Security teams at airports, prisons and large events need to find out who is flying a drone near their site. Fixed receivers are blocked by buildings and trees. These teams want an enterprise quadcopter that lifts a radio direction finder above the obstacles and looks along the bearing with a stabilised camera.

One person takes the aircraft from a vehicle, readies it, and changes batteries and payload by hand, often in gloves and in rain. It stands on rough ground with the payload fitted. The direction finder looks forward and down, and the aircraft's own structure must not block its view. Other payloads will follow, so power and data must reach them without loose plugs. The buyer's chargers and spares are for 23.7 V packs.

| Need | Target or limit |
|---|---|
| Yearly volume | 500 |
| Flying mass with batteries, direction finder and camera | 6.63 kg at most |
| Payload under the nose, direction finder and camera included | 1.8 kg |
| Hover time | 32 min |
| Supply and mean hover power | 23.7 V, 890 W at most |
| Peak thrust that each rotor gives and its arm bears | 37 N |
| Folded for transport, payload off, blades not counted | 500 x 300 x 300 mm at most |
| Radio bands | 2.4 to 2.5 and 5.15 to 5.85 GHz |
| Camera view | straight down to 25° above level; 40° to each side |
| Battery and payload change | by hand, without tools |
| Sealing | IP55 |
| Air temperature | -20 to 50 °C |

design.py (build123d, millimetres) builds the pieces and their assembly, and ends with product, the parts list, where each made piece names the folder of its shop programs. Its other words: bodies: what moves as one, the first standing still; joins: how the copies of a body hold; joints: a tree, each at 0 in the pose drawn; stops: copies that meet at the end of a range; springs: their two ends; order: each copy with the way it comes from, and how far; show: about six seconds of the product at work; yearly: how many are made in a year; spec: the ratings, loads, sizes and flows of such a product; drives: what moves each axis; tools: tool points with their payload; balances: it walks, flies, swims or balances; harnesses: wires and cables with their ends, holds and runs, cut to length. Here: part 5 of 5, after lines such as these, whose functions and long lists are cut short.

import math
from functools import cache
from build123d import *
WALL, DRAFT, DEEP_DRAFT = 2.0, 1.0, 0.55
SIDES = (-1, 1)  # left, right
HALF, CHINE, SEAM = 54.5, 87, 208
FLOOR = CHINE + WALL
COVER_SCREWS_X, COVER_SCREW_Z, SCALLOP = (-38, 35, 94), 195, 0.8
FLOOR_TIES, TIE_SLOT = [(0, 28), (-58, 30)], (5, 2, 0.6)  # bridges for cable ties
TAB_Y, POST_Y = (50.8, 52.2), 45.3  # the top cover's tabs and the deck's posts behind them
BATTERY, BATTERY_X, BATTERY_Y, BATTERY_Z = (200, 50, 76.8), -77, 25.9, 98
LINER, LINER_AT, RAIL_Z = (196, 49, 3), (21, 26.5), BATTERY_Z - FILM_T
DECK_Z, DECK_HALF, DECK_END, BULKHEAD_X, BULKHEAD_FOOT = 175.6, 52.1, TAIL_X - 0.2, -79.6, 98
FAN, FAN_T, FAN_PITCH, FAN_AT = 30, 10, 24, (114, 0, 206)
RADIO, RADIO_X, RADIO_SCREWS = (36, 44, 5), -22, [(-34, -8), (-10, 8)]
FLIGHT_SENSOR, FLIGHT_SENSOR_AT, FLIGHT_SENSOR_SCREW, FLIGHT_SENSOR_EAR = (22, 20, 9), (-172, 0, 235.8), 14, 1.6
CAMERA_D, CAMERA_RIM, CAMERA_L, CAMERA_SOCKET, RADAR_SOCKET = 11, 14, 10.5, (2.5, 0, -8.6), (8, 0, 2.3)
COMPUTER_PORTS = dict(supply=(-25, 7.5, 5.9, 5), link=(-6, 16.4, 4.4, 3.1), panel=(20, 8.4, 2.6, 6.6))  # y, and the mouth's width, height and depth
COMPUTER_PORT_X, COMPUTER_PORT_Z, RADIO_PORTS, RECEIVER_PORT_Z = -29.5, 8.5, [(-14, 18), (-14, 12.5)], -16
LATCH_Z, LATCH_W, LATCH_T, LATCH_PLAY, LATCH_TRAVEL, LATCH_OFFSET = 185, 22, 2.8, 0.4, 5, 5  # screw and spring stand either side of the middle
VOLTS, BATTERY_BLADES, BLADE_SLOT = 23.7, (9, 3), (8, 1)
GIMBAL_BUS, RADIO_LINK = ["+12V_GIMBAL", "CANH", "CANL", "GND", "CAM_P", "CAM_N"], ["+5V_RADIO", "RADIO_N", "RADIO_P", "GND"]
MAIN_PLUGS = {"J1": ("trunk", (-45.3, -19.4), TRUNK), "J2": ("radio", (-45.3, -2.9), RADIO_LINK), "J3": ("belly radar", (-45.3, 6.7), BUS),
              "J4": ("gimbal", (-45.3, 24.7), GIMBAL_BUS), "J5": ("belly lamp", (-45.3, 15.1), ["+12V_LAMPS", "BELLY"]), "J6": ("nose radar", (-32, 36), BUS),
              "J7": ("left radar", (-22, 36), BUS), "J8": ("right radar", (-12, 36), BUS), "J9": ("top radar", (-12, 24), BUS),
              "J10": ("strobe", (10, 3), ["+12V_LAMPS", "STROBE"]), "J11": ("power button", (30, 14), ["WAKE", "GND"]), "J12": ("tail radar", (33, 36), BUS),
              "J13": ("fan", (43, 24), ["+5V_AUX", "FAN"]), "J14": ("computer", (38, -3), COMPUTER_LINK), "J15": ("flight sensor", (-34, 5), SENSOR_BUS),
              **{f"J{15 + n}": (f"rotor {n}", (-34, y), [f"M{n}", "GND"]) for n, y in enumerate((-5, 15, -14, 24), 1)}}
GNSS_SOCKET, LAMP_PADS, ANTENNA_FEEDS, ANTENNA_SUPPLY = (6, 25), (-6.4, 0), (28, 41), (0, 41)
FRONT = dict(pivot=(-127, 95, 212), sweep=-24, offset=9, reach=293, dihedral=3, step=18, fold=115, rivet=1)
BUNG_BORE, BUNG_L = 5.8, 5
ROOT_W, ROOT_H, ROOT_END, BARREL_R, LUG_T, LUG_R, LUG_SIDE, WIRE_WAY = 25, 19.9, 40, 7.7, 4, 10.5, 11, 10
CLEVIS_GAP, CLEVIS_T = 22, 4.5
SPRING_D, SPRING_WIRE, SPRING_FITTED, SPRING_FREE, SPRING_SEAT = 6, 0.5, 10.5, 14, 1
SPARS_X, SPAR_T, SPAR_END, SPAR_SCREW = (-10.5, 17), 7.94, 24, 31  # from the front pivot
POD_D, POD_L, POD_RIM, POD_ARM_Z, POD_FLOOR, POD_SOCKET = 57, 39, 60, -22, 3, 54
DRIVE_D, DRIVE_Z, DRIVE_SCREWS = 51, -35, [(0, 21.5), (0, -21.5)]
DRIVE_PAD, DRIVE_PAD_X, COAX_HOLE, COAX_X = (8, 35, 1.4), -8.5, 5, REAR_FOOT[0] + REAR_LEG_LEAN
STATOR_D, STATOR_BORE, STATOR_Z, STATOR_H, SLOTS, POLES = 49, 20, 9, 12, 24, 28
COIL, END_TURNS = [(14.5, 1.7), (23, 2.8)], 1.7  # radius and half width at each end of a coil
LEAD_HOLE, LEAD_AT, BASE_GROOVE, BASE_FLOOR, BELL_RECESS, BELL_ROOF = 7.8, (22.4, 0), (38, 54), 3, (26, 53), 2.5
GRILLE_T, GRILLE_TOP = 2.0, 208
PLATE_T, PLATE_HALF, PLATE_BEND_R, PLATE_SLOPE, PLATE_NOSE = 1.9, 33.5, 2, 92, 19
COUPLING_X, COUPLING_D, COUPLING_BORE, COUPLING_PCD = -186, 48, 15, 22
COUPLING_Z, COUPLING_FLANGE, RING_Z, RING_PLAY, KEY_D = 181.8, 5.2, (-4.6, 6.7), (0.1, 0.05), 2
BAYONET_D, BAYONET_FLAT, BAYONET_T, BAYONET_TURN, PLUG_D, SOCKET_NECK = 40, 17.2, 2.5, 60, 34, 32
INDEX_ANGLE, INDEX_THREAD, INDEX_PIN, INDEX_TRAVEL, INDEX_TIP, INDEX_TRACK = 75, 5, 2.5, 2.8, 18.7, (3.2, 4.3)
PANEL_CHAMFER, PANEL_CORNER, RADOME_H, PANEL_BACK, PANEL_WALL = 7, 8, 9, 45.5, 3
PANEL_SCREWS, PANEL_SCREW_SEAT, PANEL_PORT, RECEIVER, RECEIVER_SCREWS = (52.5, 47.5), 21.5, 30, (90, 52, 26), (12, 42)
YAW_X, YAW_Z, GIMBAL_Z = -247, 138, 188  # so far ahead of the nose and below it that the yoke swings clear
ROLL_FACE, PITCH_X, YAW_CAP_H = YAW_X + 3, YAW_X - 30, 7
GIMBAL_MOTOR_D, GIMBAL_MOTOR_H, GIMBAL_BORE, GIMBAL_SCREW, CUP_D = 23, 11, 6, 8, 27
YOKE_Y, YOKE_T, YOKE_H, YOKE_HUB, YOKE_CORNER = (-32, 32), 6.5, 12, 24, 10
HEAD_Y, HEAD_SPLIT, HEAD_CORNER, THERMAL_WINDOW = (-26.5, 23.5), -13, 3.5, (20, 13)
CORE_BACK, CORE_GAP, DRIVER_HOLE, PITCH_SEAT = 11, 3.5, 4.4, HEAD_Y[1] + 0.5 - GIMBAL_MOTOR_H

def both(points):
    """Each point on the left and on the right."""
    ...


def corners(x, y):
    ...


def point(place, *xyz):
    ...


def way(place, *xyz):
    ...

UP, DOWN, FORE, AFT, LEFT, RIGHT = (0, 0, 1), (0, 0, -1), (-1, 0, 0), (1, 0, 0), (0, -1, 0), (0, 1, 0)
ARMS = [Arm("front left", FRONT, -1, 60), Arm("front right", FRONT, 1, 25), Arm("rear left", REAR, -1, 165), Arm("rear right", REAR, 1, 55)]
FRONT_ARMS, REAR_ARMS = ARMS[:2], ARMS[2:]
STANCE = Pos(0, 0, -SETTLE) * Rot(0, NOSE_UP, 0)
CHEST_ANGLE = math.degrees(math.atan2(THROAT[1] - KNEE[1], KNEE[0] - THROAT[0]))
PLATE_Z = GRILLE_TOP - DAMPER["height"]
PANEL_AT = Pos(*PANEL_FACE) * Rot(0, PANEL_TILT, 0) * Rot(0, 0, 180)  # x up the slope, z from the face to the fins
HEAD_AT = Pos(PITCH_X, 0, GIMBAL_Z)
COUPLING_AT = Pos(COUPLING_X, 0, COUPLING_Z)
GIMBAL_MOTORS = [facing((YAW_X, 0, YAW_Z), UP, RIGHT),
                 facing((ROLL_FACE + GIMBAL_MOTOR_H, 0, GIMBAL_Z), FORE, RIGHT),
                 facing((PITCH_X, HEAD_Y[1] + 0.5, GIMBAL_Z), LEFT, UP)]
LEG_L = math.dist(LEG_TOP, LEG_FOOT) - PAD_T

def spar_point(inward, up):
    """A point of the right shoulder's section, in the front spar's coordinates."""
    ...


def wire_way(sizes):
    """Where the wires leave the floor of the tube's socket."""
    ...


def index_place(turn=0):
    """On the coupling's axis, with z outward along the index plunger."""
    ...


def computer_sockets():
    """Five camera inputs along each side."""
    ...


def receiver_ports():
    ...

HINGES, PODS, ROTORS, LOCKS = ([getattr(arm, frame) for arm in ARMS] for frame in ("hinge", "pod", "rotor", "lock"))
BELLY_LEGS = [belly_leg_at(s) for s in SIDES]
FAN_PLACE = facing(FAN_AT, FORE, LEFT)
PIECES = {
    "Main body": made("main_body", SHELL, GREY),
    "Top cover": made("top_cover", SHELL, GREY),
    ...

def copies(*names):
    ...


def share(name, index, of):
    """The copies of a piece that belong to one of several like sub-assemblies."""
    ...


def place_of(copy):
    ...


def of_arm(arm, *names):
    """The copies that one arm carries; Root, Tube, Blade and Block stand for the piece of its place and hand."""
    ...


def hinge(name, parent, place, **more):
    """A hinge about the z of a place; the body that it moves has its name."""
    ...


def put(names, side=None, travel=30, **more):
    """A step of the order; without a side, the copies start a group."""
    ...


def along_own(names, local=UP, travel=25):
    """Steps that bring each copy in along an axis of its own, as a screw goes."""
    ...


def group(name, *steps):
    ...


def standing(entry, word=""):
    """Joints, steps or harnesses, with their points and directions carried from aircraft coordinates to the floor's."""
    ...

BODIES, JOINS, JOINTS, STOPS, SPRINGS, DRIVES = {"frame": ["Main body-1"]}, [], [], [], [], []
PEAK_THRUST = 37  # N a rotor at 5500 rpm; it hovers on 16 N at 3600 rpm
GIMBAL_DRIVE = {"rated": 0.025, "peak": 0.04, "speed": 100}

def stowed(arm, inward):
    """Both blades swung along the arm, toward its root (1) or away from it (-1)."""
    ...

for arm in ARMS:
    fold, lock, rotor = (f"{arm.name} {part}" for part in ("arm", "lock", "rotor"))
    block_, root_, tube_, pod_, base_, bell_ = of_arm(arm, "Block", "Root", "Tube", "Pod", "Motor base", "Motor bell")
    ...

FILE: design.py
for number, side in enumerate(("left", "right"), 1):
    latch_, pack_, leg_ = f"Battery latch-{number}", f"Battery-{number}", f"{side.title()} belly leg-1"
    BODIES |= {f"{side} latch": [latch_], f"{side} battery": [pack_]}
    JOINTS += [{"name": f"{side} latch", "type": "slide", "on": "frame", "moves": f"{side} latch", "at": point(place_of(latch_), 0, 0, 0), "axis": UP, "range": [0, LATCH_TRAVEL]},
               {"name": f"{side} battery", "type": "slide", "on": "frame", "moves": f"{side} battery", "at": point(place_of(pack_), 0, 0, 0), "axis": AFT,
                "range": [0, BATTERY[0] + 10], "comes_out": True, "after": {**stowed(REAR_ARMS[number - 1], -1), f"{side} latch": LATCH_TRAVEL}, "holds_by": [latch_, pack_]}]
    STOPS.append({"joint": f"{side} battery", "at": 0, "between": [pack_, f"Battery connector-{number}"]})
    STOPS += [{"joint": f"{side} latch", "at": at, "between": [latch_, f"Latch screw-{number}"]} for at in (0, LATCH_TRAVEL)]
    seat = STANCE * place_of(f"Latch spring-{number}")
    SPRINGS.append({"copy": f"Latch spring-{number}", "from": [f"{side} latch", point(seat, 0, 0, 0)], "to": ["frame", point(seat, 0, 0, SPRING_FITTED)]})
    JOINS += [[f"Foot pad-{number}", leg_, "snap"], [f"Link antenna-{number}", leg_, "glue"], [f"{side.title()} fairing-1", "Main body-1", "glue"], [f"Bay liner-{number}", "Main body-1", "glue"],
              [f"Battery connector-{number}", "Power board-1", "solder"]]
    # The knurled inserts are melted in
    JOINS += [[f"Wall insert-{number}", "Main body-1", "press"], [f"Threaded insert-{number}", "Tail cover-1", "press"], [f"Threaded insert-{number + 2}", "Gimbal carrier-1", "press"]]


def gimbal_part(part, index):
    return [f"Gimbal {part}-{index + 1}", *share(f"Gimbal {part} screw", index, 3)]


BODIES |= {"fan": ["Fan rotor-1"], "lock ring": copies("Lock ring", "Index body"), "ring lock": copies("Index pin"),
           "payload": [*copies("Coupling plug", "Contact pads", "Plug screw", "Nose bracket", "Bracket screw", "Panel lattice", "Lattice screw", "Panel housing", "Screw seal", "Port seal",
                               "Receiver", "Receiver screw", "Radome", "Radome screw", "Panel gasket", "Antenna board", "Patch antenna", "Gimbal carrier", "Gimbal damper", "Yaw housing"),
                       *share("Board screw", 3, 4), *share("Threaded insert", 1, 2), *gimbal_part("stator", 0)],
           "camera yaw": ["Yaw arm-1", "Motor cap-1", *gimbal_part("rotor", 0), *gimbal_part("stator", 1)],
           "camera roll": ["Gimbal yoke-1", "Motor cap-2", "Pitch outer ring-1", *gimbal_part("rotor", 1), *gimbal_part("stator", 2)],
           "camera pitch": [*copies("Head shell", "Head face", "Camera core", "Core screw", "Thermal window", "Pitch inner ring", "Pitch pin"), *gimbal_part("rotor", 2)]}
JOINTS += [hinge("lock ring", "frame", COUPLING_AT, range=[0, BAYONET_TURN], after={"ring lock": INDEX_TRAVEL}, holds_by=copies("Index pin", "Coupling socket")),
           {"name": "ring lock", "type": "slide", "on": "lock ring", "moves": "ring lock", "at": point(place_of("Index pin-1"), 0, 0, COUPLING_D / 2),
            "axis": way(index_place(), *UP), "range": [0, INDEX_TRAVEL]},
           {"name": "payload", "type": "slide", "on": "frame", "moves": "payload", "at": point(COUPLING_AT, 0, 0, 0), "axis": DOWN, "range": [0, 60], "comes_out": True, "lifted": True,
            "after": {"ring lock": INDEX_TRAVEL, "lock ring": BAYONET_TURN}, "holds_by": copies("Lock ring", "Coupling plug")}]
STOPS += [{"joint": "lock ring", "at": at, "between": copies("Index body", "Coupling socket")} for at in (0, BAYONET_TURN)]
STOPS.append({"joint": "payload", "at": 0, "between": copies("Coupling plug", "Coupling socket")})
# The gimbal's ranges are its controller's.
JOINTS += [hinge("fan", "frame", FAN_PLACE), hinge("camera yaw", "payload", GIMBAL_MOTORS[0], range=[-45, 45]),
           hinge("camera roll", "camera yaw", GIMBAL_MOTORS[1], range=[-45, 45]), hinge("camera pitch", "camera roll", HEAD_AT * Rot(-90, 0, 0), range=[-90, 30])]
DRIVES += [{"joint": f"camera {axis}", "by": [f"Gimbal stator-{number}", f"Gimbal rotor-{number}"], **GIMBAL_DRIVE} for number, axis in enumerate(("yaw", "roll", "pitch"), 1)]
DRIVES.append({"joint": "fan", "by": ["Fan frame-1", "Fan rotor-1"], "rated": 0.0003, "peak": 0.0005, "speed": 9000 * 6})

CAMERA_SEATS = ["Nose cap-1"] * 2 + ["Top cover-1"] * 4 + ["Tail cover-1"] * 2 + ["Belly cover-1"] * 2
RADAR_SEATS = ["Nose cap-1"] + ["Top cover-1"] * 3 + ["Tail cover-1", "Belly cover-1"]
JOINS += [[sensor, seat, "glue"] for sensor, seat in zip(copies("Obstacle camera", "Radar"), CAMERA_SEATS + RADAR_SEATS)]
JOINS += [[lamp, lens, "glue"] for lamp, lens in zip(copies("Lamp board"), copies("Green lens", "Clear lens"))]
JOINS += [[a + "-1", b + "-1", "glue"] for a, b in (("Clear lens", "Top cover"), ("Power switch", "Top cover"), ("Head face", "Head shell"),
                                                     ("Camera core", "Head face"), ("Thermal window", "Head face"), ("Motor cap", "Yaw arm"), ("Sensor window", "Belly cover"),
                                                     ("Contact pins", "Coupling socket"), ("Contact pads", "Coupling plug"), ("Inlet filter", "Chest grille"), ("Outlet mesh", "Tail cover"),
                                                     ("Front cover gasket", "Top cover"), ("Rear cover gasket", "Top cover"), ("Fan duct", "Heat sink"))]
JOINS += [["Clear lens-2", "Belly cover-1", "glue"], ["Motor cap-2", "Gimbal yoke-1", "glue"], ["Pitch pin-1", "Head shell-1", "press"],
          ["Pitch outer ring-1", "Gimbal yoke-1", "glue"], ["Coupling key-1", "Coupling socket-1", "press"], ["Grille bung-1", "Chest grille-1", "press"],
          *[[seal, "Front spar-2", "glue"] for seal in copies("Shoulder seal")], *[[patch, "Antenna board-1", "solder"] for patch in copies("Patch antenna")],
          *[[cover, "Main body-1", "glue"] for cover in copies("Chest grille", "Nose cap", "Tail cover")],
          *[[flap, "Main body-1", "snap"] for flap in copies("Port flap")],
          *[[damper, plate, "snap"] for damper in copies("Payload damper") for plate in ("Chest grille-1", "Damper plate-1")],
          *[[damper, plate, "snap"] for damper in copies("Gimbal damper") for plate in ("Gimbal carrier-1", "Yaw housing-1")]]


# ---------------------------------------------------------------- order of assembly
def arm_steps(arm):
    """The motor, the arm and its lock are built on the bench; then the arm is pinned into its block."""
    def mine(*names):
        return of_arm(arm, *names)
    top, foot, tip, name = way(arm.pod, *UP), way(arm.pod, *DOWN), way(arm.tube, *AFT), arm.name
    lower, upper = zip(mine("Bearing outer ring"), mine("Bearing inner ring"))
    if arm.front:
        ending = [put(mine("Antenna cap")), put(mine("GNSS antenna"), top), put(mine("Front lid"), top)]
    else:
        ending = [put(mine("Rear leg")), put(mine("Link antenna"), top, 70), put(mine("Foot pad"), foot, 10), put(mine("Rear lid"), top), put(mine("Rear leg screw"), top)]
    return [group(f"{name} bell", put(mine("Motor bell")), put(mine("Magnet ring"), foot), put(mine("Motor shaft"), top)),
            group(f"{name} motor", put(mine("Motor base")), put(mine("Preload washer"), foot, 12), put(list(lower), foot, 12),
                  put(mine("Bearing spacer") + mine("Lead grommet")[:1], top, 20), put(list(upper), top, 8),
                  put(mine("Stator"), top, 20), put(mine("Shaft shim"), top, 8), put(f"@{name} bell", top), put(mine("Shaft washer"), foot, 8), put(mine("Shaft screw"), foot, 12)),
            group(f"{name} ending", *ending, put(mine("Drive pad") + mine("Lead grommet")[1:], top)),
            group(f"{name} arm", put(mine("Root")), *along_own(mine("Hinge bush")), put(mine("Tube"), tip), put(mine("Pod"), tip), *along_own(mine("Tube rivet"), travel=8),
                  put(f"@{name} motor", top, 10), put(mine("Motor screw"), foot, 50), put(mine("Tube bung"), path=[way(arm.pod, 20, 0, 0), way(arm.pod, 0, 0, -35)]),
                  *along_own(mine("Root bung"), DOWN, 35), put(mine("Green lens"), tip, 10), put(mine("Lamp board"), path=[way(arm.pod, -3, 0, 0), way(arm.pod, 0, 0, -30)]),
                  put(mine("Drive board"), foot, 40), put(mine("Drive screw"), foot), put(f"@{name} ending", foot), *along_own([] if arm.front else mine("Lid screw"), travel=10)),
            group(f"{name} lock", put(mine("Lock sleeve")), *along_own(mine("Lock plunger"), DOWN), *along_own(mine("Lock spring")), *along_own(mine("Lock button"))),
            put(f"@{name} lock", way(arm.lock, *UP), 12), put(f"@{name} arm", tip, 45), *along_own(mine("Hinge pin"), travel=36), *along_own(mine("Pin clip"), FORE, 9)]


def propeller_steps(arm):
    top, washers = way(arm.pod, *UP), of_arm(arm, "Blade washer")
    layers = [*[of_arm(arm, name) for name in ("Propeller hub", "Hub screw", "Blade pivot")], washers[::2], of_arm(arm, "Blade"), washers[1::2],
              *[of_arm(arm, name) for name in ("Blade spring", "Blade clamp", "Blade screw")]]
    return [put(layer, top, 20) for layer in layers]


PANEL_UP, PANEL_DOWN = way(PANEL_AT, *UP), way(PANEL_AT, *DOWN)
CAMERAS, RADARS = copies("Obstacle camera"), copies("Radar")
FRAME_STEPS = [
    group("grille", put("Chest grille-1"), *along_own(copies("Inlet filter"))),
    put("Main body-1"), *along_own(copies("Wall insert"), travel=6), put("@grille", path=[(8, 0, 10), (0, 0, 130)]), put(copies("Grille screw"), UP, 20),
    group("tail yoke", put("Tail spar-1"), put(copies("Left clevis", "Right clevis", "Radio plate"), UP), put(copies("Clevis bolt"), DOWN), put(copies("Plate screw"), UP)),
    put("@tail yoke", DOWN, 40), put(copies("Tail spar screw"), UP), *along_own(copies("Clevis screw")), put("Radio-1", DOWN), put(copies("Radio screw"), DOWN),
    group("power board", put("Power board-1"), put(copies("Battery connector"), AFT), put(copies("Connector seal"), AFT)),
    group("deck", put("Deck-1"), put("@power board", FORE), put(share("Board screw", 0, 4), FORE), put(copies("Main board", "Vision computer"), UP),
          put(share("Board screw", 1, 4) + share("Board screw", 2, 4), UP), put("Heat sink-1", UP), put(copies("Sink screw"), UP), put("Fan duct-1", UP)),
    put("@deck", UP, 130), *along_own(copies("Deck screw")),
    group("front yoke", put("Front spar-2"), put(copies("Longeron"), AFT), put(copies("Longeron screw"), FORE), put("Left shoulder-1", way(HINGES[0], *LEFT)),
          put("Front spar-1", way(HINGES[0], *RIGHT)), put("Right shoulder-1", way(HINGES[1], *RIGHT)), *along_own(copies("Shoulder top screw")),
          *along_own(copies("Shoulder seal"), travel=15)),
    put("@front yoke", UP, 40), *along_own(copies("Ledge limiter"), travel=8), *along_own(copies("Shoulder foot screw")), put(copies("Post screw"), UP),
    put("Left fairing-1", LEFT), put("Right fairing-1", RIGHT)]
COVER_STEPS = [
    put(copies("Bay liner"), AFT, LINER[0] + 10),
    group("tail", put("Tail cover-1"), put(copies("Threaded insert")[:2] + CAMERAS[6:8], AFT), put(["Radar-5", "Outlet mesh-1"], FORE), put(copies("Fan frame", "Fan rotor"), FORE), put(copies("Fan screw"), FORE)),
    put("@tail", AFT), put(copies("Tail screw"), AFT),
    group("nose", put("Nose cap-1"), put(CAMERAS[:2], FORE), put("Radar-1", AFT)), put("@nose", FORE), put(copies("Nose cap screw"), DOWN, 12),
    group("top", put("Top cover-1"), *along_own(CAMERAS[2:6]), put(RADARS[1:4], DOWN, 50), put(["Clear lens-1", "Power switch-1"], UP), put("Lamp board-5", DOWN, 50),
          put("Flight sensor-1", DOWN), put(copies("Sensor screw"), DOWN), put("Front cover gasket-1", (-0.6, 0, -0.8), 5), put("Rear cover gasket-1", (0.6, 0, -0.8), 5)),
    put("@top", UP, 45), *along_own(copies("Cover screw")), put(copies("Nose screw"), DOWN),
    *[group(f"belly leg {n}", put(leg), put(f"Link antenna-{n}", way(place_of(leg), *UP), 90), *along_own([f"Foot pad-{n}"], DOWN))
      for n, leg in enumerate(copies("Left belly leg", "Right belly leg"), 1)],
    group("belly", put("Belly cover-1"), put([*CAMERAS[8:], "Clear lens-2", *copies("Skid", "Sensor window")], DOWN), put(["Radar-6", "Lamp board-6", *copies("Skid screw")], UP),
          *[put(f"@belly leg {n}", way(leg, *DOWN)) for n, leg in enumerate(BELLY_LEGS, 1)], *along_own(copies("Leg screw")), *along_own(copies("Leg spar"), RIGHT, 40)),
    put("@belly", DOWN), put(copies("Belly screw", "Wing screw"), DOWN, 20),
    put(copies("Port flap"), LEFT)]
GIMBAL_STEPS = [
    group("face", put("Head face-1"), put("Thermal window-1", FORE)),
    group("head", put("Head shell-1"), put(["Gimbal stator-3", "Gimbal rotor-3"], RIGHT), put(share("Gimbal rotor screw", 2, 3), LEFT, 50)),
    group("gimbal", put("Gimbal yoke-1"), put(["Gimbal stator-2", "Gimbal rotor-2"], AFT), put(share("Gimbal rotor screw", 1, 3), FORE),
          put(copies("Pitch outer ring", "Pitch inner ring"), path=[(0, 6, 0), (-30, 0, 0)]), put("@head", FORE, 40),
          put(share("Gimbal stator screw", 2, 3), RIGHT), put("Pitch pin-1", path=[(0, 10, 0), (-30, 0, 0)]), put("Camera core-1", FORE), put(copies("Core screw"), LEFT),
          put("@face", FORE), put("Motor cap-2", RIGHT)),
    group("yaw", put("Yaw arm-1"), put(["Gimbal stator-1", "Gimbal rotor-1"], DOWN), put(share("Gimbal rotor screw", 0, 3), UP), put("Yaw housing-1", DOWN),
          put(share("Gimbal stator screw", 0, 3), DOWN), put("@gimbal", FORE), put(share("Gimbal stator screw", 1, 3), AFT), put("Motor cap-1", AFT),
          put(copies("Gimbal damper"), DOWN, 8), put("Gimbal carrier-1", DOWN), put(copies("Threaded insert")[2:], UP, 10))]
MOUNT_STEPS = [
    group("mount", put("Coupling socket-1"), put(copies("Coupling key", "Contact pins", "Spigot seal"), DOWN, 12),
          put("Lock ring-1", UP, 16, turn={"at": point(COUPLING_AT, 0, 0, 0), "axis": UP, "angle": BAYONET_TURN}),
          *along_own(copies("Index body", "Index pin")), put("Damper plate-1", UP, 12), put(copies("Socket screw"), UP),
          *along_own(copies("Payload damper"), travel=8)),
    put("@mount", way(Rot(0, CHEST_ANGLE / 2, 0), *DOWN)), put("Grille bung-1", UP, 8), put(copies("Keeper screw"), UP, 35)]
PAYLOAD_STEPS = [
    group("array", put("Antenna board-1"), put(copies("Patch antenna"), PANEL_DOWN)),
    group("radome", put("Radome-1"), put("@array", PANEL_UP), put("Panel gasket-1", PANEL_UP), put(share("Board screw", 3, 4), PANEL_UP)),
    group("bracket", put("Nose bracket-1"), put("Coupling plug-1", UP), put(copies("Plug screw"), DOWN), put("Contact pads-1", UP)),
    group("payload", put("Panel housing-1"), put(copies("Panel lattice"), PANEL_UP), put([*share("Screw seal", 0, 3), "Port seal-1"], PANEL_DOWN, 45),
          put(copies("Lattice screw"), PANEL_DOWN, 45), put("Receiver-1", PANEL_DOWN, 45), put(share("Screw seal", 1, 3), PANEL_UP), put(copies("Receiver screw"), PANEL_UP),
          put("@radome", PANEL_DOWN), put(share("Screw seal", 2, 3), PANEL_UP, 55), put(copies("Radome screw"), PANEL_UP, 55),
          put("@bracket", UP), put(copies("Bracket screw")[:4], UP), put("@yaw", path=[(0, 0, -1), (-40, 0, 0)]), put(copies("Bracket screw")[4:], UP)),
    put("@payload", path=[(0, 0, -12), (-80, 0, -40)])]
ORDER = [*FRAME_STEPS, *[step for arm in ARMS for step in arm_steps(arm)], *MOUNT_STEPS, *COVER_STEPS, *GIMBAL_STEPS, *PAYLOAD_STEPS,
         put(copies("Battery"), AFT, BATTERY[0] + 15), *[put(copies(name), AFT) for name in ("Latch spring", "Battery latch", "Latch screw")],
         *[step for arm in ARMS for step in propeller_steps(arm)]]


# ---------------------------------------------------------------- wiring
# Rails:
#   VBAT        23.7 V, 38 A in hover and 120 A for seconds: both packs, each behind its own protection and an ideal diode on the power board
#   VCOMP       23.7 V, 1.6 A behind a 3 A fuse: the vision computer, which feeds ten cameras and, over USB, the panel
#   +5V_FLIGHT  0.4 A from a converter and fuse of its own: flight controller, GNSS and flight sensor
#   +12V        1 A through the trunk, then a fuse each for the gimbal and for strobe and belly lamp
#   +5V         1.6 A through the trunk, then a fuse each for the radio, for radars and fan, and for the side ports
# Each rotor has a drive board in its pod; the arm harness brings it VBAT and a DShot command, and it stops when the command is lost.
# Each arm's feed is AWG16 silicone on an XT60 plug (30 A, 60 A for seconds), for the drive's 17 A rated and 31 A peak.
# The ideal diodes pass nothing back to the packs, so each drive fades its braking out as VBAT rises to 27 V.
# Gimbal motors carry their own encoder and driver, and share a CAN bus with the radars; the flight sensor has another.
# The power button grounds the packs' WAKE blade, and they switch on; at a second press the controller tells each, over its own SMBus, to cut out.
ROTOR_AMPS = {True: 14.8, False: 10}  # front and rear, in hover with the full payload
COLOURS = {"GND": "black", "+5V": "red", "+12V": "orange", "VCOMP": "red", "CANH": "yellow", "CANL": "green", "CAM": "blue"}
CAMERA_LINK, LABELLED = ["+5V", "DATA_N", "DATA_P", "GND"], "by the lead's length and label"


def pads(copy, ref, **more):
    return {"board": copy, "ref": ref, **more}


def main_plug(name, **more):
    ref = next(ref for ref, plug in MAIN_PLUGS.items() if plug[0] == name)
    return pads("Main board-1", ref, keyed=LABELLED, **more), MAIN_PLUGS[ref][2]


def outlet(copy, by, at, out, row=RIGHT, **more):
    """An end on a bought unit, in that unit's coordinates."""
    place = place_of(copy)
    return {"on": copy, "by": by, "at": point(place, *at), "out": way(place, *out), "row": way(place, *row), **more}


def computer_port(name, by, **more):
    return outlet("Vision computer-1", by, (COMPUTER_PORT_X, COMPUTER_PORTS[name][0], COMPUTER_PORT_Z), UP, **more)


def radio_port(number, **more):
    return outlet("Radio-1", "U.FL", (*both(RADIO_PORTS)[number - 1], -RADIO[2]), DOWN, exit=FORE, keyed="any antenna suits any port", **more)


def stuck(copy, at, along, by="tape", **more):
    return {"by": by, "on": copy, "at": at, "along": along, **more}


def tied(copy, at, along, **more):
    return {"tie": copy, "at": at, "along": along, **more}


def cores(nets, first, last, size="AWG30 PTFE", amps=0.1, colour=None):
    return [[net, f"{first}.{pin}", f"{last}.{pin}", f"{size} {colour or COLOURS.get(net.split('_')[0], 'white')}", 0.01 if len(net) > 1 and net[0] not in "+GV" else amps]
            for pin, net in enumerate(nets, 1)]


def coax(first, last):
    return {"kind": "coax", "d": 1.13, "from": first, "to": last}


def lead(name, after, first, last, nets, *via, **wire):
    """A harness without branches; via lists free lengths, points and holds, and nets may be one ready-made cable."""
    holds = {f"hold {i}": stop for i, stop in enumerate(via) if isinstance(stop, dict)}
    run = ["a", *[f"hold {i}" if isinstance(stop, dict) else stop for i, stop in enumerate(via)], "b"]
    made_of = {"runs": [run], "cables": [nets]} if isinstance(nets, dict) else {"runs": [{"via": run, "cover": "twisted"} if len(nets) in (4, 6, 12) else run], "wires": cores(nets, "a", "b", **wire)}
    return {"name": name, "after": after, "ends": {"a": first, "b": last}, "holds": holds, **made_of}


def arm_harnesses(arm):
    """The bundle is drawn through the empty tube and soldered to its drive board before that goes in; the slit bungs and the plugs go on afterwards.

    It passes behind the hinge's barrel, and the slack that folding takes up lies in the fuselage. Its plugs are reached from above, but the rear aerials' at the radio from below.
    """
    number, s, pinned, back = ARMS.index(arm) + 1, arm.side, f"@{arm.name} arm", way(arm.pod, *UP)
    drive, stator, lamp = of_arm(arm, "Drive board", "Stator", "Lamp board")
    joint = [point(arm.tube, x, arm.hand * wire_way(arm.sizes)[1], -1.5) for x in (0, -ROOT_W / 2)]
    ends = {"supply": pads(drive, "J1", out=back), "command": pads(drive, "J3", out=back), "signal": main_plug(f"rotor {number}", after=pinned, fitted_in_place=True)[0],
            "power": pads("Power board-1", f"J1{number}", after=pinned, fitted_in_place=True, keyed="any socket suits any arm")}
    holds = {name: {"by": bung, "at": point(place_of(bung), 0, 0, BUNG_L / 2), "along": way(arm.tube, *FORE)} for name, bung in zip(("root", "pod"), of_arm(arm, "Root bung", "Tube bung"))}
    runs = [["supply", 80, point(arm.pod, 14, -5, -17), point(arm.pod, -8, -8, -17), "pod"], ["command", 70, point(arm.pod, -14, 14, -18), "pod"],
            {"via": ["pod", round(math.dist(holds["pod"]["at"], holds["root"]["at"])) + 2, "root"], "cover": "tape"},
            ["aerial", 80 if arm.front else 100, point(arm.pod, COAX_X, 0, -POD_L), point(arm.pod, COAX_X, 0, DRIVE_Z + 5), point(arm.pod, 0, -8, -20), "pod"]]
    if arm.front:
        ends |= {"aerial": outlet(*of_arm(arm, "GNSS antenna"), "lead", (COAX_X, 0, 0), DOWN), "receiver": pads("Main board-1", f"J3{number}", exit=(0, -s, 0), after=pinned)}
        holds["body"] = tied("Front spar-2", (FRONT["pivot"][0] + SPARS_X[1], s * 30, 195.1), (0, s, 0), after=pinned)
        slack = [162, *joint, (-124, s * 64, 211), (-124, s * 50, 208), (-126, s * 40, 190), (-120, s * 28, 174), (-114, s * 14, 180), (-111, s * 17, 193)]
        runs += [["body", 66, (-103, s * 39, 197), (-97, s * 30, 206), (-92, s * 17, 204), "power"], ["body", 80, (-100, s * 39, 200), (-80, s * 25, 212), "signal"],
                 ["body", 125, (-100, s * 40, 200), (-82, s * 33, 208), (-45, s * 18, 208), (-22, s * 10, 201), "receiver"]]
    else:
        ends |= {"aerial": outlet(*of_arm(arm, "Link antenna"), "lead", (0, 20, 0.8), RIGHT, AFT), "receiver": radio_port(number, after=pinned)}
        holds |= {name: tied("Main body-1", (x, s * y, FLOOR + 3.2), FORE, after=pinned) for name, (x, y) in zip(("body", "chin"), FLOOR_TIES)}
        holds["wall"] = stuck("Main body-1", (-94, s * 49.2, 172), UP, after=pinned)
        slack = [172, *joint, (87, s * 53, 93.5), (88, s * 32, 93.3), (70, s * 17, 93.5), (35, s * 16, 93)]
        runs += [["body", 59, "chin"], ["chin", 115, (-80, s * 32, 93), (-90, s * 40, 108), (-93, s * 46, 140), "wall"], ["wall", 64, (-84, s * 45, 189), (-77, s * 39, 201), (-84, s * 32, 204), "power"],
                 ["wall", 80, (-88, s * 43, 195), (-70, s * 30, 210), "signal"], ["chin", 85, (-78, s * 24, 92), (-76, s * 12, 91), (-62, s * 11, 86), (-52, s * 12, 79), "receiver"]]
    # Silicone fills the grommet round the phase leads, and shuts the pod off from the wet motor
    potted = stuck(of_arm(arm, "Lead grommet")[0], point(arm.pod, *LEAD_AT, -POD_FLOOR), way(arm.pod, *DOWN), "glue", after=stator)
    amps = ROTOR_AMPS[arm.front]
    wires = [["VBAT", "supply.1", "power.2", "AWG16 silicone red", amps], ["GND", "supply.2", "power.1", "AWG16 silicone black", amps],
             [f"DSHOT>M{number}", "command.1", "signal.1", "AWG28 silicone white", 0.01], ["RETURN>GND", "command.2", "signal.2", "AWG28 silicone black", 0.03]]
    return [{"name": f"{arm.name} arm", "after": lamp, "ends": ends, "holds": holds, "wires": wires, "cables": [coax("aerial", "receiver")],
             "runs": [*runs, {"via": ["root", *slack, "body"], "cover": "braid"}]},
            lead(f"{arm.name} phases", lamp, outlet(stator, "lead", (*LEAD_AT, STATOR_Z - END_TURNS), DOWN, pitch=2.9), pads(drive, "J2", out=back), "UVW",
                 10, potted, 75, point(arm.pod, 12, 12, -12), point(arm.pod, -6, 12, -9), size="AWG16 silicone", amps=17),
            lead(f"{arm.name} lamp", lamp, pads(drive, "J4"), pads(lamp, "J1", out=way(arm.pod, *FORE)), ["+12V", "LAMP"], 75, point(arm.pod, 8, -17, -12))]


def camera_lead(number, socket, *via):
    return lead(f"camera {number}", "@deck", outlet(f"Obstacle camera-{number}", "JST SH 4", CAMERA_SOCKET, AFT, keyed=LABELLED),
                outlet("Vision computer-1", "JST SH 4", computer_sockets()[socket], UP, AFT, keyed=LABELLED), CAMERA_LINK, *via)


def radar_lead(number, name, *via):
    return lead(name, "@deck", outlet(f"Radar-{number}", "JST SH 4", RADAR_SOCKET, AFT, keyed=LABELLED), *main_plug(name), *via)


def riser(y):
    """From the belly through the floor, and up between bulkhead and power board."""
    return (-56, y, 82), (-66, y, 91), (BULKHEAD_X - 2, y, 96), (BULKHEAD_X - 2, y, 150), stuck("Deck-1", (BULKHEAD_X - 1, y, DECK_Z), UP)


def under_floor(x, y):
    return stuck("Main body-1", (x, y, CHINE - 0.9), FORE)


def over_spar(y, along=AFT, lift=0.9, **more):
    return stuck("Front spar-1", (FRONT["pivot"][0] + SPARS_X[0], y, round(FRONT["pivot"][2] + spar_point(50, CLEVIS_GAP / 2)[1] + lift, 1)), along, **more)


def contacts(half, y, **more):
    """The solder tags on the back of a half of the payload's connector."""
    place = place_of(f"Contact {half}-1")
    return {"on": f"Contact {half}-1", "by": "solder", "at": point(Pos(0, y) * place, 0, 0, -5), "out": way(place, *DOWN), "row": AFT, "pitch": 1.27, **more}


def socket_potting(y):
    """The socket's bore opens upward, so sealant fills it round the leads, over the solder tags"""
    return stuck("Coupling socket-1", (COUPLING_X, y, PLATE_Z - PLATE_T), DOWN, "glue")


def payload_harnesses():
    """Supply, CAN, video and USB part at the coupling's contacts. The gimbal's twisted wires pass its three hollow shafts, which take up the turning."""
    joined, usb = share("Gimbal stator screw", 1, 3)[-1], {"kind": "USB cable", "d": 3, "from": "a", "to": "b", "amps": 1.7}
    rise, bridge, arm_y = ROLL_FACE + GIMBAL_MOTOR_H + 4, ROLL_FACE - YOKE_T / 2, YOKE_Y[1] - 3.5
    leads = [lead("gimbal feed", "Contact pins-1", main_plug("gimbal", after="@mount")[0], contacts("pins", -3), GIMBAL_BUS,
                  90, (-82, 8, 200), (-104, 0, 223), over_spar(-5, FORE, 1.2, after="@mount"), 77, (-170, -3, 223), (COUPLING_X, -1.6, GRILLE_TOP + 2), socket_potting(-3), 9.3, amps=0.8),
             lead("panel feed", "Contact pins-1", computer_port("panel", "USB-C", after="@mount"), contacts("pins", 3), usb,
                  190, (20, 20, 229), (-60, 12, 226), over_spar(5, FORE, 1.6, after="@mount"), 80, (-170, 3, 224), (COUPLING_X, 1.4, GRILLE_TOP + 2), socket_potting(3), 9.3),
             lead("panel", "@bracket", contacts("pads", 3), outlet("Receiver-1", "USB-C", (PANEL_PORT, 0, PANEL_WALL), UP, exit=way(PANEL_AT, *AFT)), usb, 45)]
    ends = {"feed": contacts("pads", -3, after="@yaw"), "camera": outlet("Camera core-1", "solder", (CORE_BACK, -14, 0), AFT, UP, pitch=0.8)}
    ends |= {axis: outlet(f"Gimbal stator-{number}", "solder", (0, y, 0), DOWN, AFT, pitch=1.2, **more)
             for number, axis, y, more in ((1, "yaw", -7, {"after": joined}), (2, "roll", -7, {"after": joined}), (3, "pitch", 7, {}))}
    holds = {"carrier": stuck("Gimbal carrier-1", (-210, 0, 149.2), FORE, "glue", after="Gimbal carrier-1"), "arm": stuck("Yaw arm-1", (rise + 1, 2.2, GIMBAL_Z - 10.5), UP, "glue", after=joined),
             "yoke": stuck("Gimbal yoke-1", (PITCH_X + 11, arm_y, GIMBAL_Z - 2.2), FORE, "glue"), "head": stuck("Head shell-1", (PITCH_X + 8, PITCH_SEAT - WALL - 1.3, GIMBAL_Z), AFT, "glue")}
    stubs = [["carrier", 45, (-226, 0, 138), (-235, 0, 131), "yaw"], ["arm", 22, (rise + 2, 3, GIMBAL_Z), "roll"], ["yoke", 23, (PITCH_X, arm_y + 1, GIMBAL_Z - 4), "pitch"]]
    trunk = [["feed", 36, (-192, -2, 153), "carrier"],
             ["carrier", 105, (-226, 0, 138), (YAW_X + 7, 0, YAW_Z - 9), (YAW_X, 0, YAW_Z), (YAW_X, 0, YAW_Z + GIMBAL_MOTOR_H), (YAW_X + 7, 0, 154.5), (rise - 2, 0, 161), "arm"],
             ["arm", 80, (rise + 1.5, 0, GIMBAL_Z - 4), (rise - 4, 0, GIMBAL_Z), (ROLL_FACE, 0, GIMBAL_Z), (bridge, 6, GIMBAL_Z), (bridge, 21, GIMBAL_Z), (bridge - 5, arm_y - 0.5, GIMBAL_Z), "yoke"],
             ["yoke", 42, (PITCH_X + 4, arm_y + 1, GIMBAL_Z), (PITCH_X, HEAD_Y[1], GIMBAL_Z), (PITCH_X, PITCH_SEAT, GIMBAL_Z), "head"],
             ["head", 38, (PITCH_X + 13.5, 0, GIMBAL_Z - 6), "camera"]]
    chain = ("feed", "yaw", "roll", "pitch", "camera")
    wires = [wire for i in range(4) for wire in cores(GIMBAL_BUS[:4], *chain[i:i + 2], amps=0.8 - 0.15 * i)] + cores(GIMBAL_BUS, "feed", "camera")[4:]
    return [*leads, {"name": "gimbal", "after": "Pitch pin-1", "ends": ends, "holds": holds, "runs": [*[{"via": run, "cover": "twisted"} for run in trunk], *stubs], "wires": wires}]


HARNESSES = [
    *[harness for arm in ARMS for harness in arm_harnesses(arm)], *payload_harnesses(),
    lead("trunk", "Heat sink-1", pads("Power board-1", "J3"), *main_plug("trunk", after=f"@{ARMS[-1].name} arm"),  # it lies over the left arms' plugs
         88, (-101, -8, 165), (-98, -21, 189), (-88, -22, 194), size="AWG28 silicone", amps=0.8),
    lead("computer supply", "@power board", pads("Power board-1", "J4"), computer_port("supply", "JST XH 2", after="Heat sink-1"), ["VCOMP", "GND"], 60, (-101, 1, 178), (-85, 2, 181),
         stuck("Deck-1", (-60, 8, 179.3), AFT), 130, (12, -10, 180), (29, -20, 188), (31, -25, 203), size="AWG24 silicone", amps=1.6),
    lead("computer link", "Heat sink-1", computer_port("link", "JST GH 12"), *main_plug("computer"), 45, (26, -7, 210)),
    lead("flight sensor", "@deck", outlet("Flight sensor-1", "JST SH 4", (FLIGHT_SENSOR[0] / 2, 0, -5), AFT, keyed=LABELLED), *main_plug("flight sensor"),
         66, (-152, -12, 232), (-165, -24, 228), over_spar(-13), 95, (-105, -12, 222), (-70, -4, 214)),
    *[lead(f"belly antenna {n}", "@deck", outlet(f"Link antenna-{n}", "lead", (0, 20, 0.8), RIGHT, AFT), radio_port(n), coax("a", "b"),
           85, point(leg, 4, 0, LEG_L - 20), point(leg, 3.5, -s * 2, LEG_L + 2), (-60, s * 24, 80)) for n, s, leg in zip((1, 2), SIDES, BELLY_LEGS)],
    *[camera_lead(1 + (s > 0), s > 0, 125, (-215, s * 18, 224), (-180, s * 34, 226), over_spar(s * 22), 110, (-105, s * 24, 222),
                  stuck("Deck-1", (COVER_SCREWS_X[0], s * (POST_Y - 1.2), 198), AFT), 100, (30, s * 38, 205)) for s in SIDES],
    *[camera_lead(3 + (s > 0), 2 + (s > 0), 140, (-30, s * 34, 222), (20, s * 30, 215)) for s in SIDES],

    *[camera_lead(5 + (s > 0), 6 + (s > 0), 90, (55, s * 42, 216), (55, s * 30, 220)) for s in SIDES],
    *[camera_lead(7 + (s > 0), 8 + (s > 0), 100, (118, s * 36, 194), (104, s * 26, 192), (100, s * 36, 206), (92, s * 26, 212)) for s in SIDES],
    *[camera_lead(n, 4 + (s > 0), *start, *riser(s * 4.8), 140, (-76, s * 12, 182), (-60, s * 30, 183), (20, s * 30, 183), stuck("Deck-1", (COVER_SCREWS_X[1], s * (POST_Y - 1.2), 190), AFT),
                  55, (55, s * 38, 203))
      for n, s, start in ((9, -1, [150, (-64, -12, 77)]), (10, 1, [115, (70, 20, 76), (40, 30, 78), under_floor(6, 25), 50, under_floor(-42, 25), 145]))],
    radar_lead(1, "nose radar", 128, (-222, 18, 227), (-195, -8, 227), over_spar(13), 98, (-105, 14, 222), (-68, 26, 214)),
    radar_lead(2, "left radar", 115, (-40, -30, 220), (-48, 15, 218)), radar_lead(3, "right radar", 85, (-40, 38, 222), (-45, 20, 218)),
    radar_lead(4, "top radar", 95, (-60, 5, 232), (-50, 18, 215)), radar_lead(5, "tail radar", 150, (112, 17, 185), (100, 26, 195), (60, 28, 208), (20, 31, 210)),
    radar_lead(6, "belly radar", 56, (-30, 8, 76), under_floor(-48, 7), 130, *riser(0), 30, (-84, 0, 186)),
    lead("radio", "@deck", outlet("Radio-1", "JST SH 4", (-RADIO[0] / 2, 0, -RADIO[2] / 2), FORE, keyed=LABELLED), *main_plug("radio"), 130, *riser(-2.4), 30, (-84, -7, 186), amps=0.8),
    lead("belly lamp", "@deck", pads("Lamp board-6", "J1", out=UP), main_plug("belly lamp")[0], ["+12V>+12V_LAMPS", "LAMP>BELLY"], 90, (6, -12, 82), (-5, -24, 77),
         under_floor(-48, -10), 135, *riser(2.4), 30, (-84, 8, 186)),
    lead("strobe", "@deck", pads("Lamp board-5", "J1", out=DOWN), main_plug("strobe")[0], ["+12V>+12V_LAMPS", "LAMP>STROBE"], 95, (0, -30, 215)),
    lead("power button", "@deck", outlet("Power switch-1", "solder", (0, 0, -7), DOWN, pitch=5), *main_plug("power button"), 95, (20, -15, 222), (0, 5, 222)),
    lead("fan", "@deck", outlet("Fan frame-1", "lead", (-FAN / 2, 0, 1), FORE), *main_plug("fan"), 145, (104, 26, 210), (60, 27, 218), amps=0.2),
    *[lead(f"patch {n}", "Receiver-1", pads("Antenna board-1", f"J{n}", exit=way(PANEL_AT, -math.copysign(1, x), 0, 0)),
           outlet("Receiver-1", "U.FL", *port, UP, exit=way(PANEL_AT, -math.copysign(1, x), 0, 0)), coax("a", "b"), 75, point(PANEL_AT, -x / 8, 0.85 * y, 18))
      for n, ((x, y), port) in enumerate(zip(corners(*ANTENNA_FEEDS), receiver_ports()), 1)],
    lead("amplifier supply", "Receiver-1", pads("Antenna board-1", "J5"), outlet("Receiver-1", "lead", (0, RECEIVER[1] / 2, RECEIVER_PORT_Z), RIGHT, AFT), ["+5V", "GND"],
         70, point(PANEL_AT, 22, 44, 29), amps=0.4)]


def flying(turns, **camera):
    return {"move": {**{f"{arm.name} rotor": 360 * turns for arm in ARMS}, **{f"camera {axis}": angle for axis, angle in camera.items()}}, "seconds": 1.5, "steady": True}


product = {
    "name": "STA100 drone-detection quadcopter",
    "yearly": 500,
    "pieces": PIECES, "bodies": BODIES, "joins": JOINS, "joints": standing(JOINTS), "stops": STOPS, "springs": SPRINGS, "drives": DRIVES,
    "tools": [{"on": "Coupling socket-1", "at": point(STANCE, COUPLING_X, 0, COUPLING_Z), "payload_kg": 1.8}],  # panel and gimbal are part of this load
    "balances": True,  # it flies
    "order": standing(ORDER), "harnesses": standing(HARNESSES),
    "show": [flying(2, yaw=35, pitch=-20), flying(5, yaw=-35, roll=20, pitch=-45), flying(8, yaw=0, roll=-20, pitch=-85), flying(11, roll=0, pitch=0)],
    # Covers, shoulders, pods and the packs' sockets are sealed. Cooling air passes a water-repellent filter and mesh, over varnished boards
    "spec": {"grams": 6630, "size": [None, None, 278], "volts": VOLTS, "watts": 890, "ip": 55, "run_hours": 0.53,
             "hot": dict.fromkeys(copies("Battery"), 60),  # the packs' cut-out; their heaters only warm cold cells
             "loads": [{"on": of_arm(arm, "Propeller hub")[0], "newtons": PEAK_THRUST, "way": way(STANCE * arm.pod, *(DOWN if arm.front else UP))} for arm in ARMS[::2]]},
}
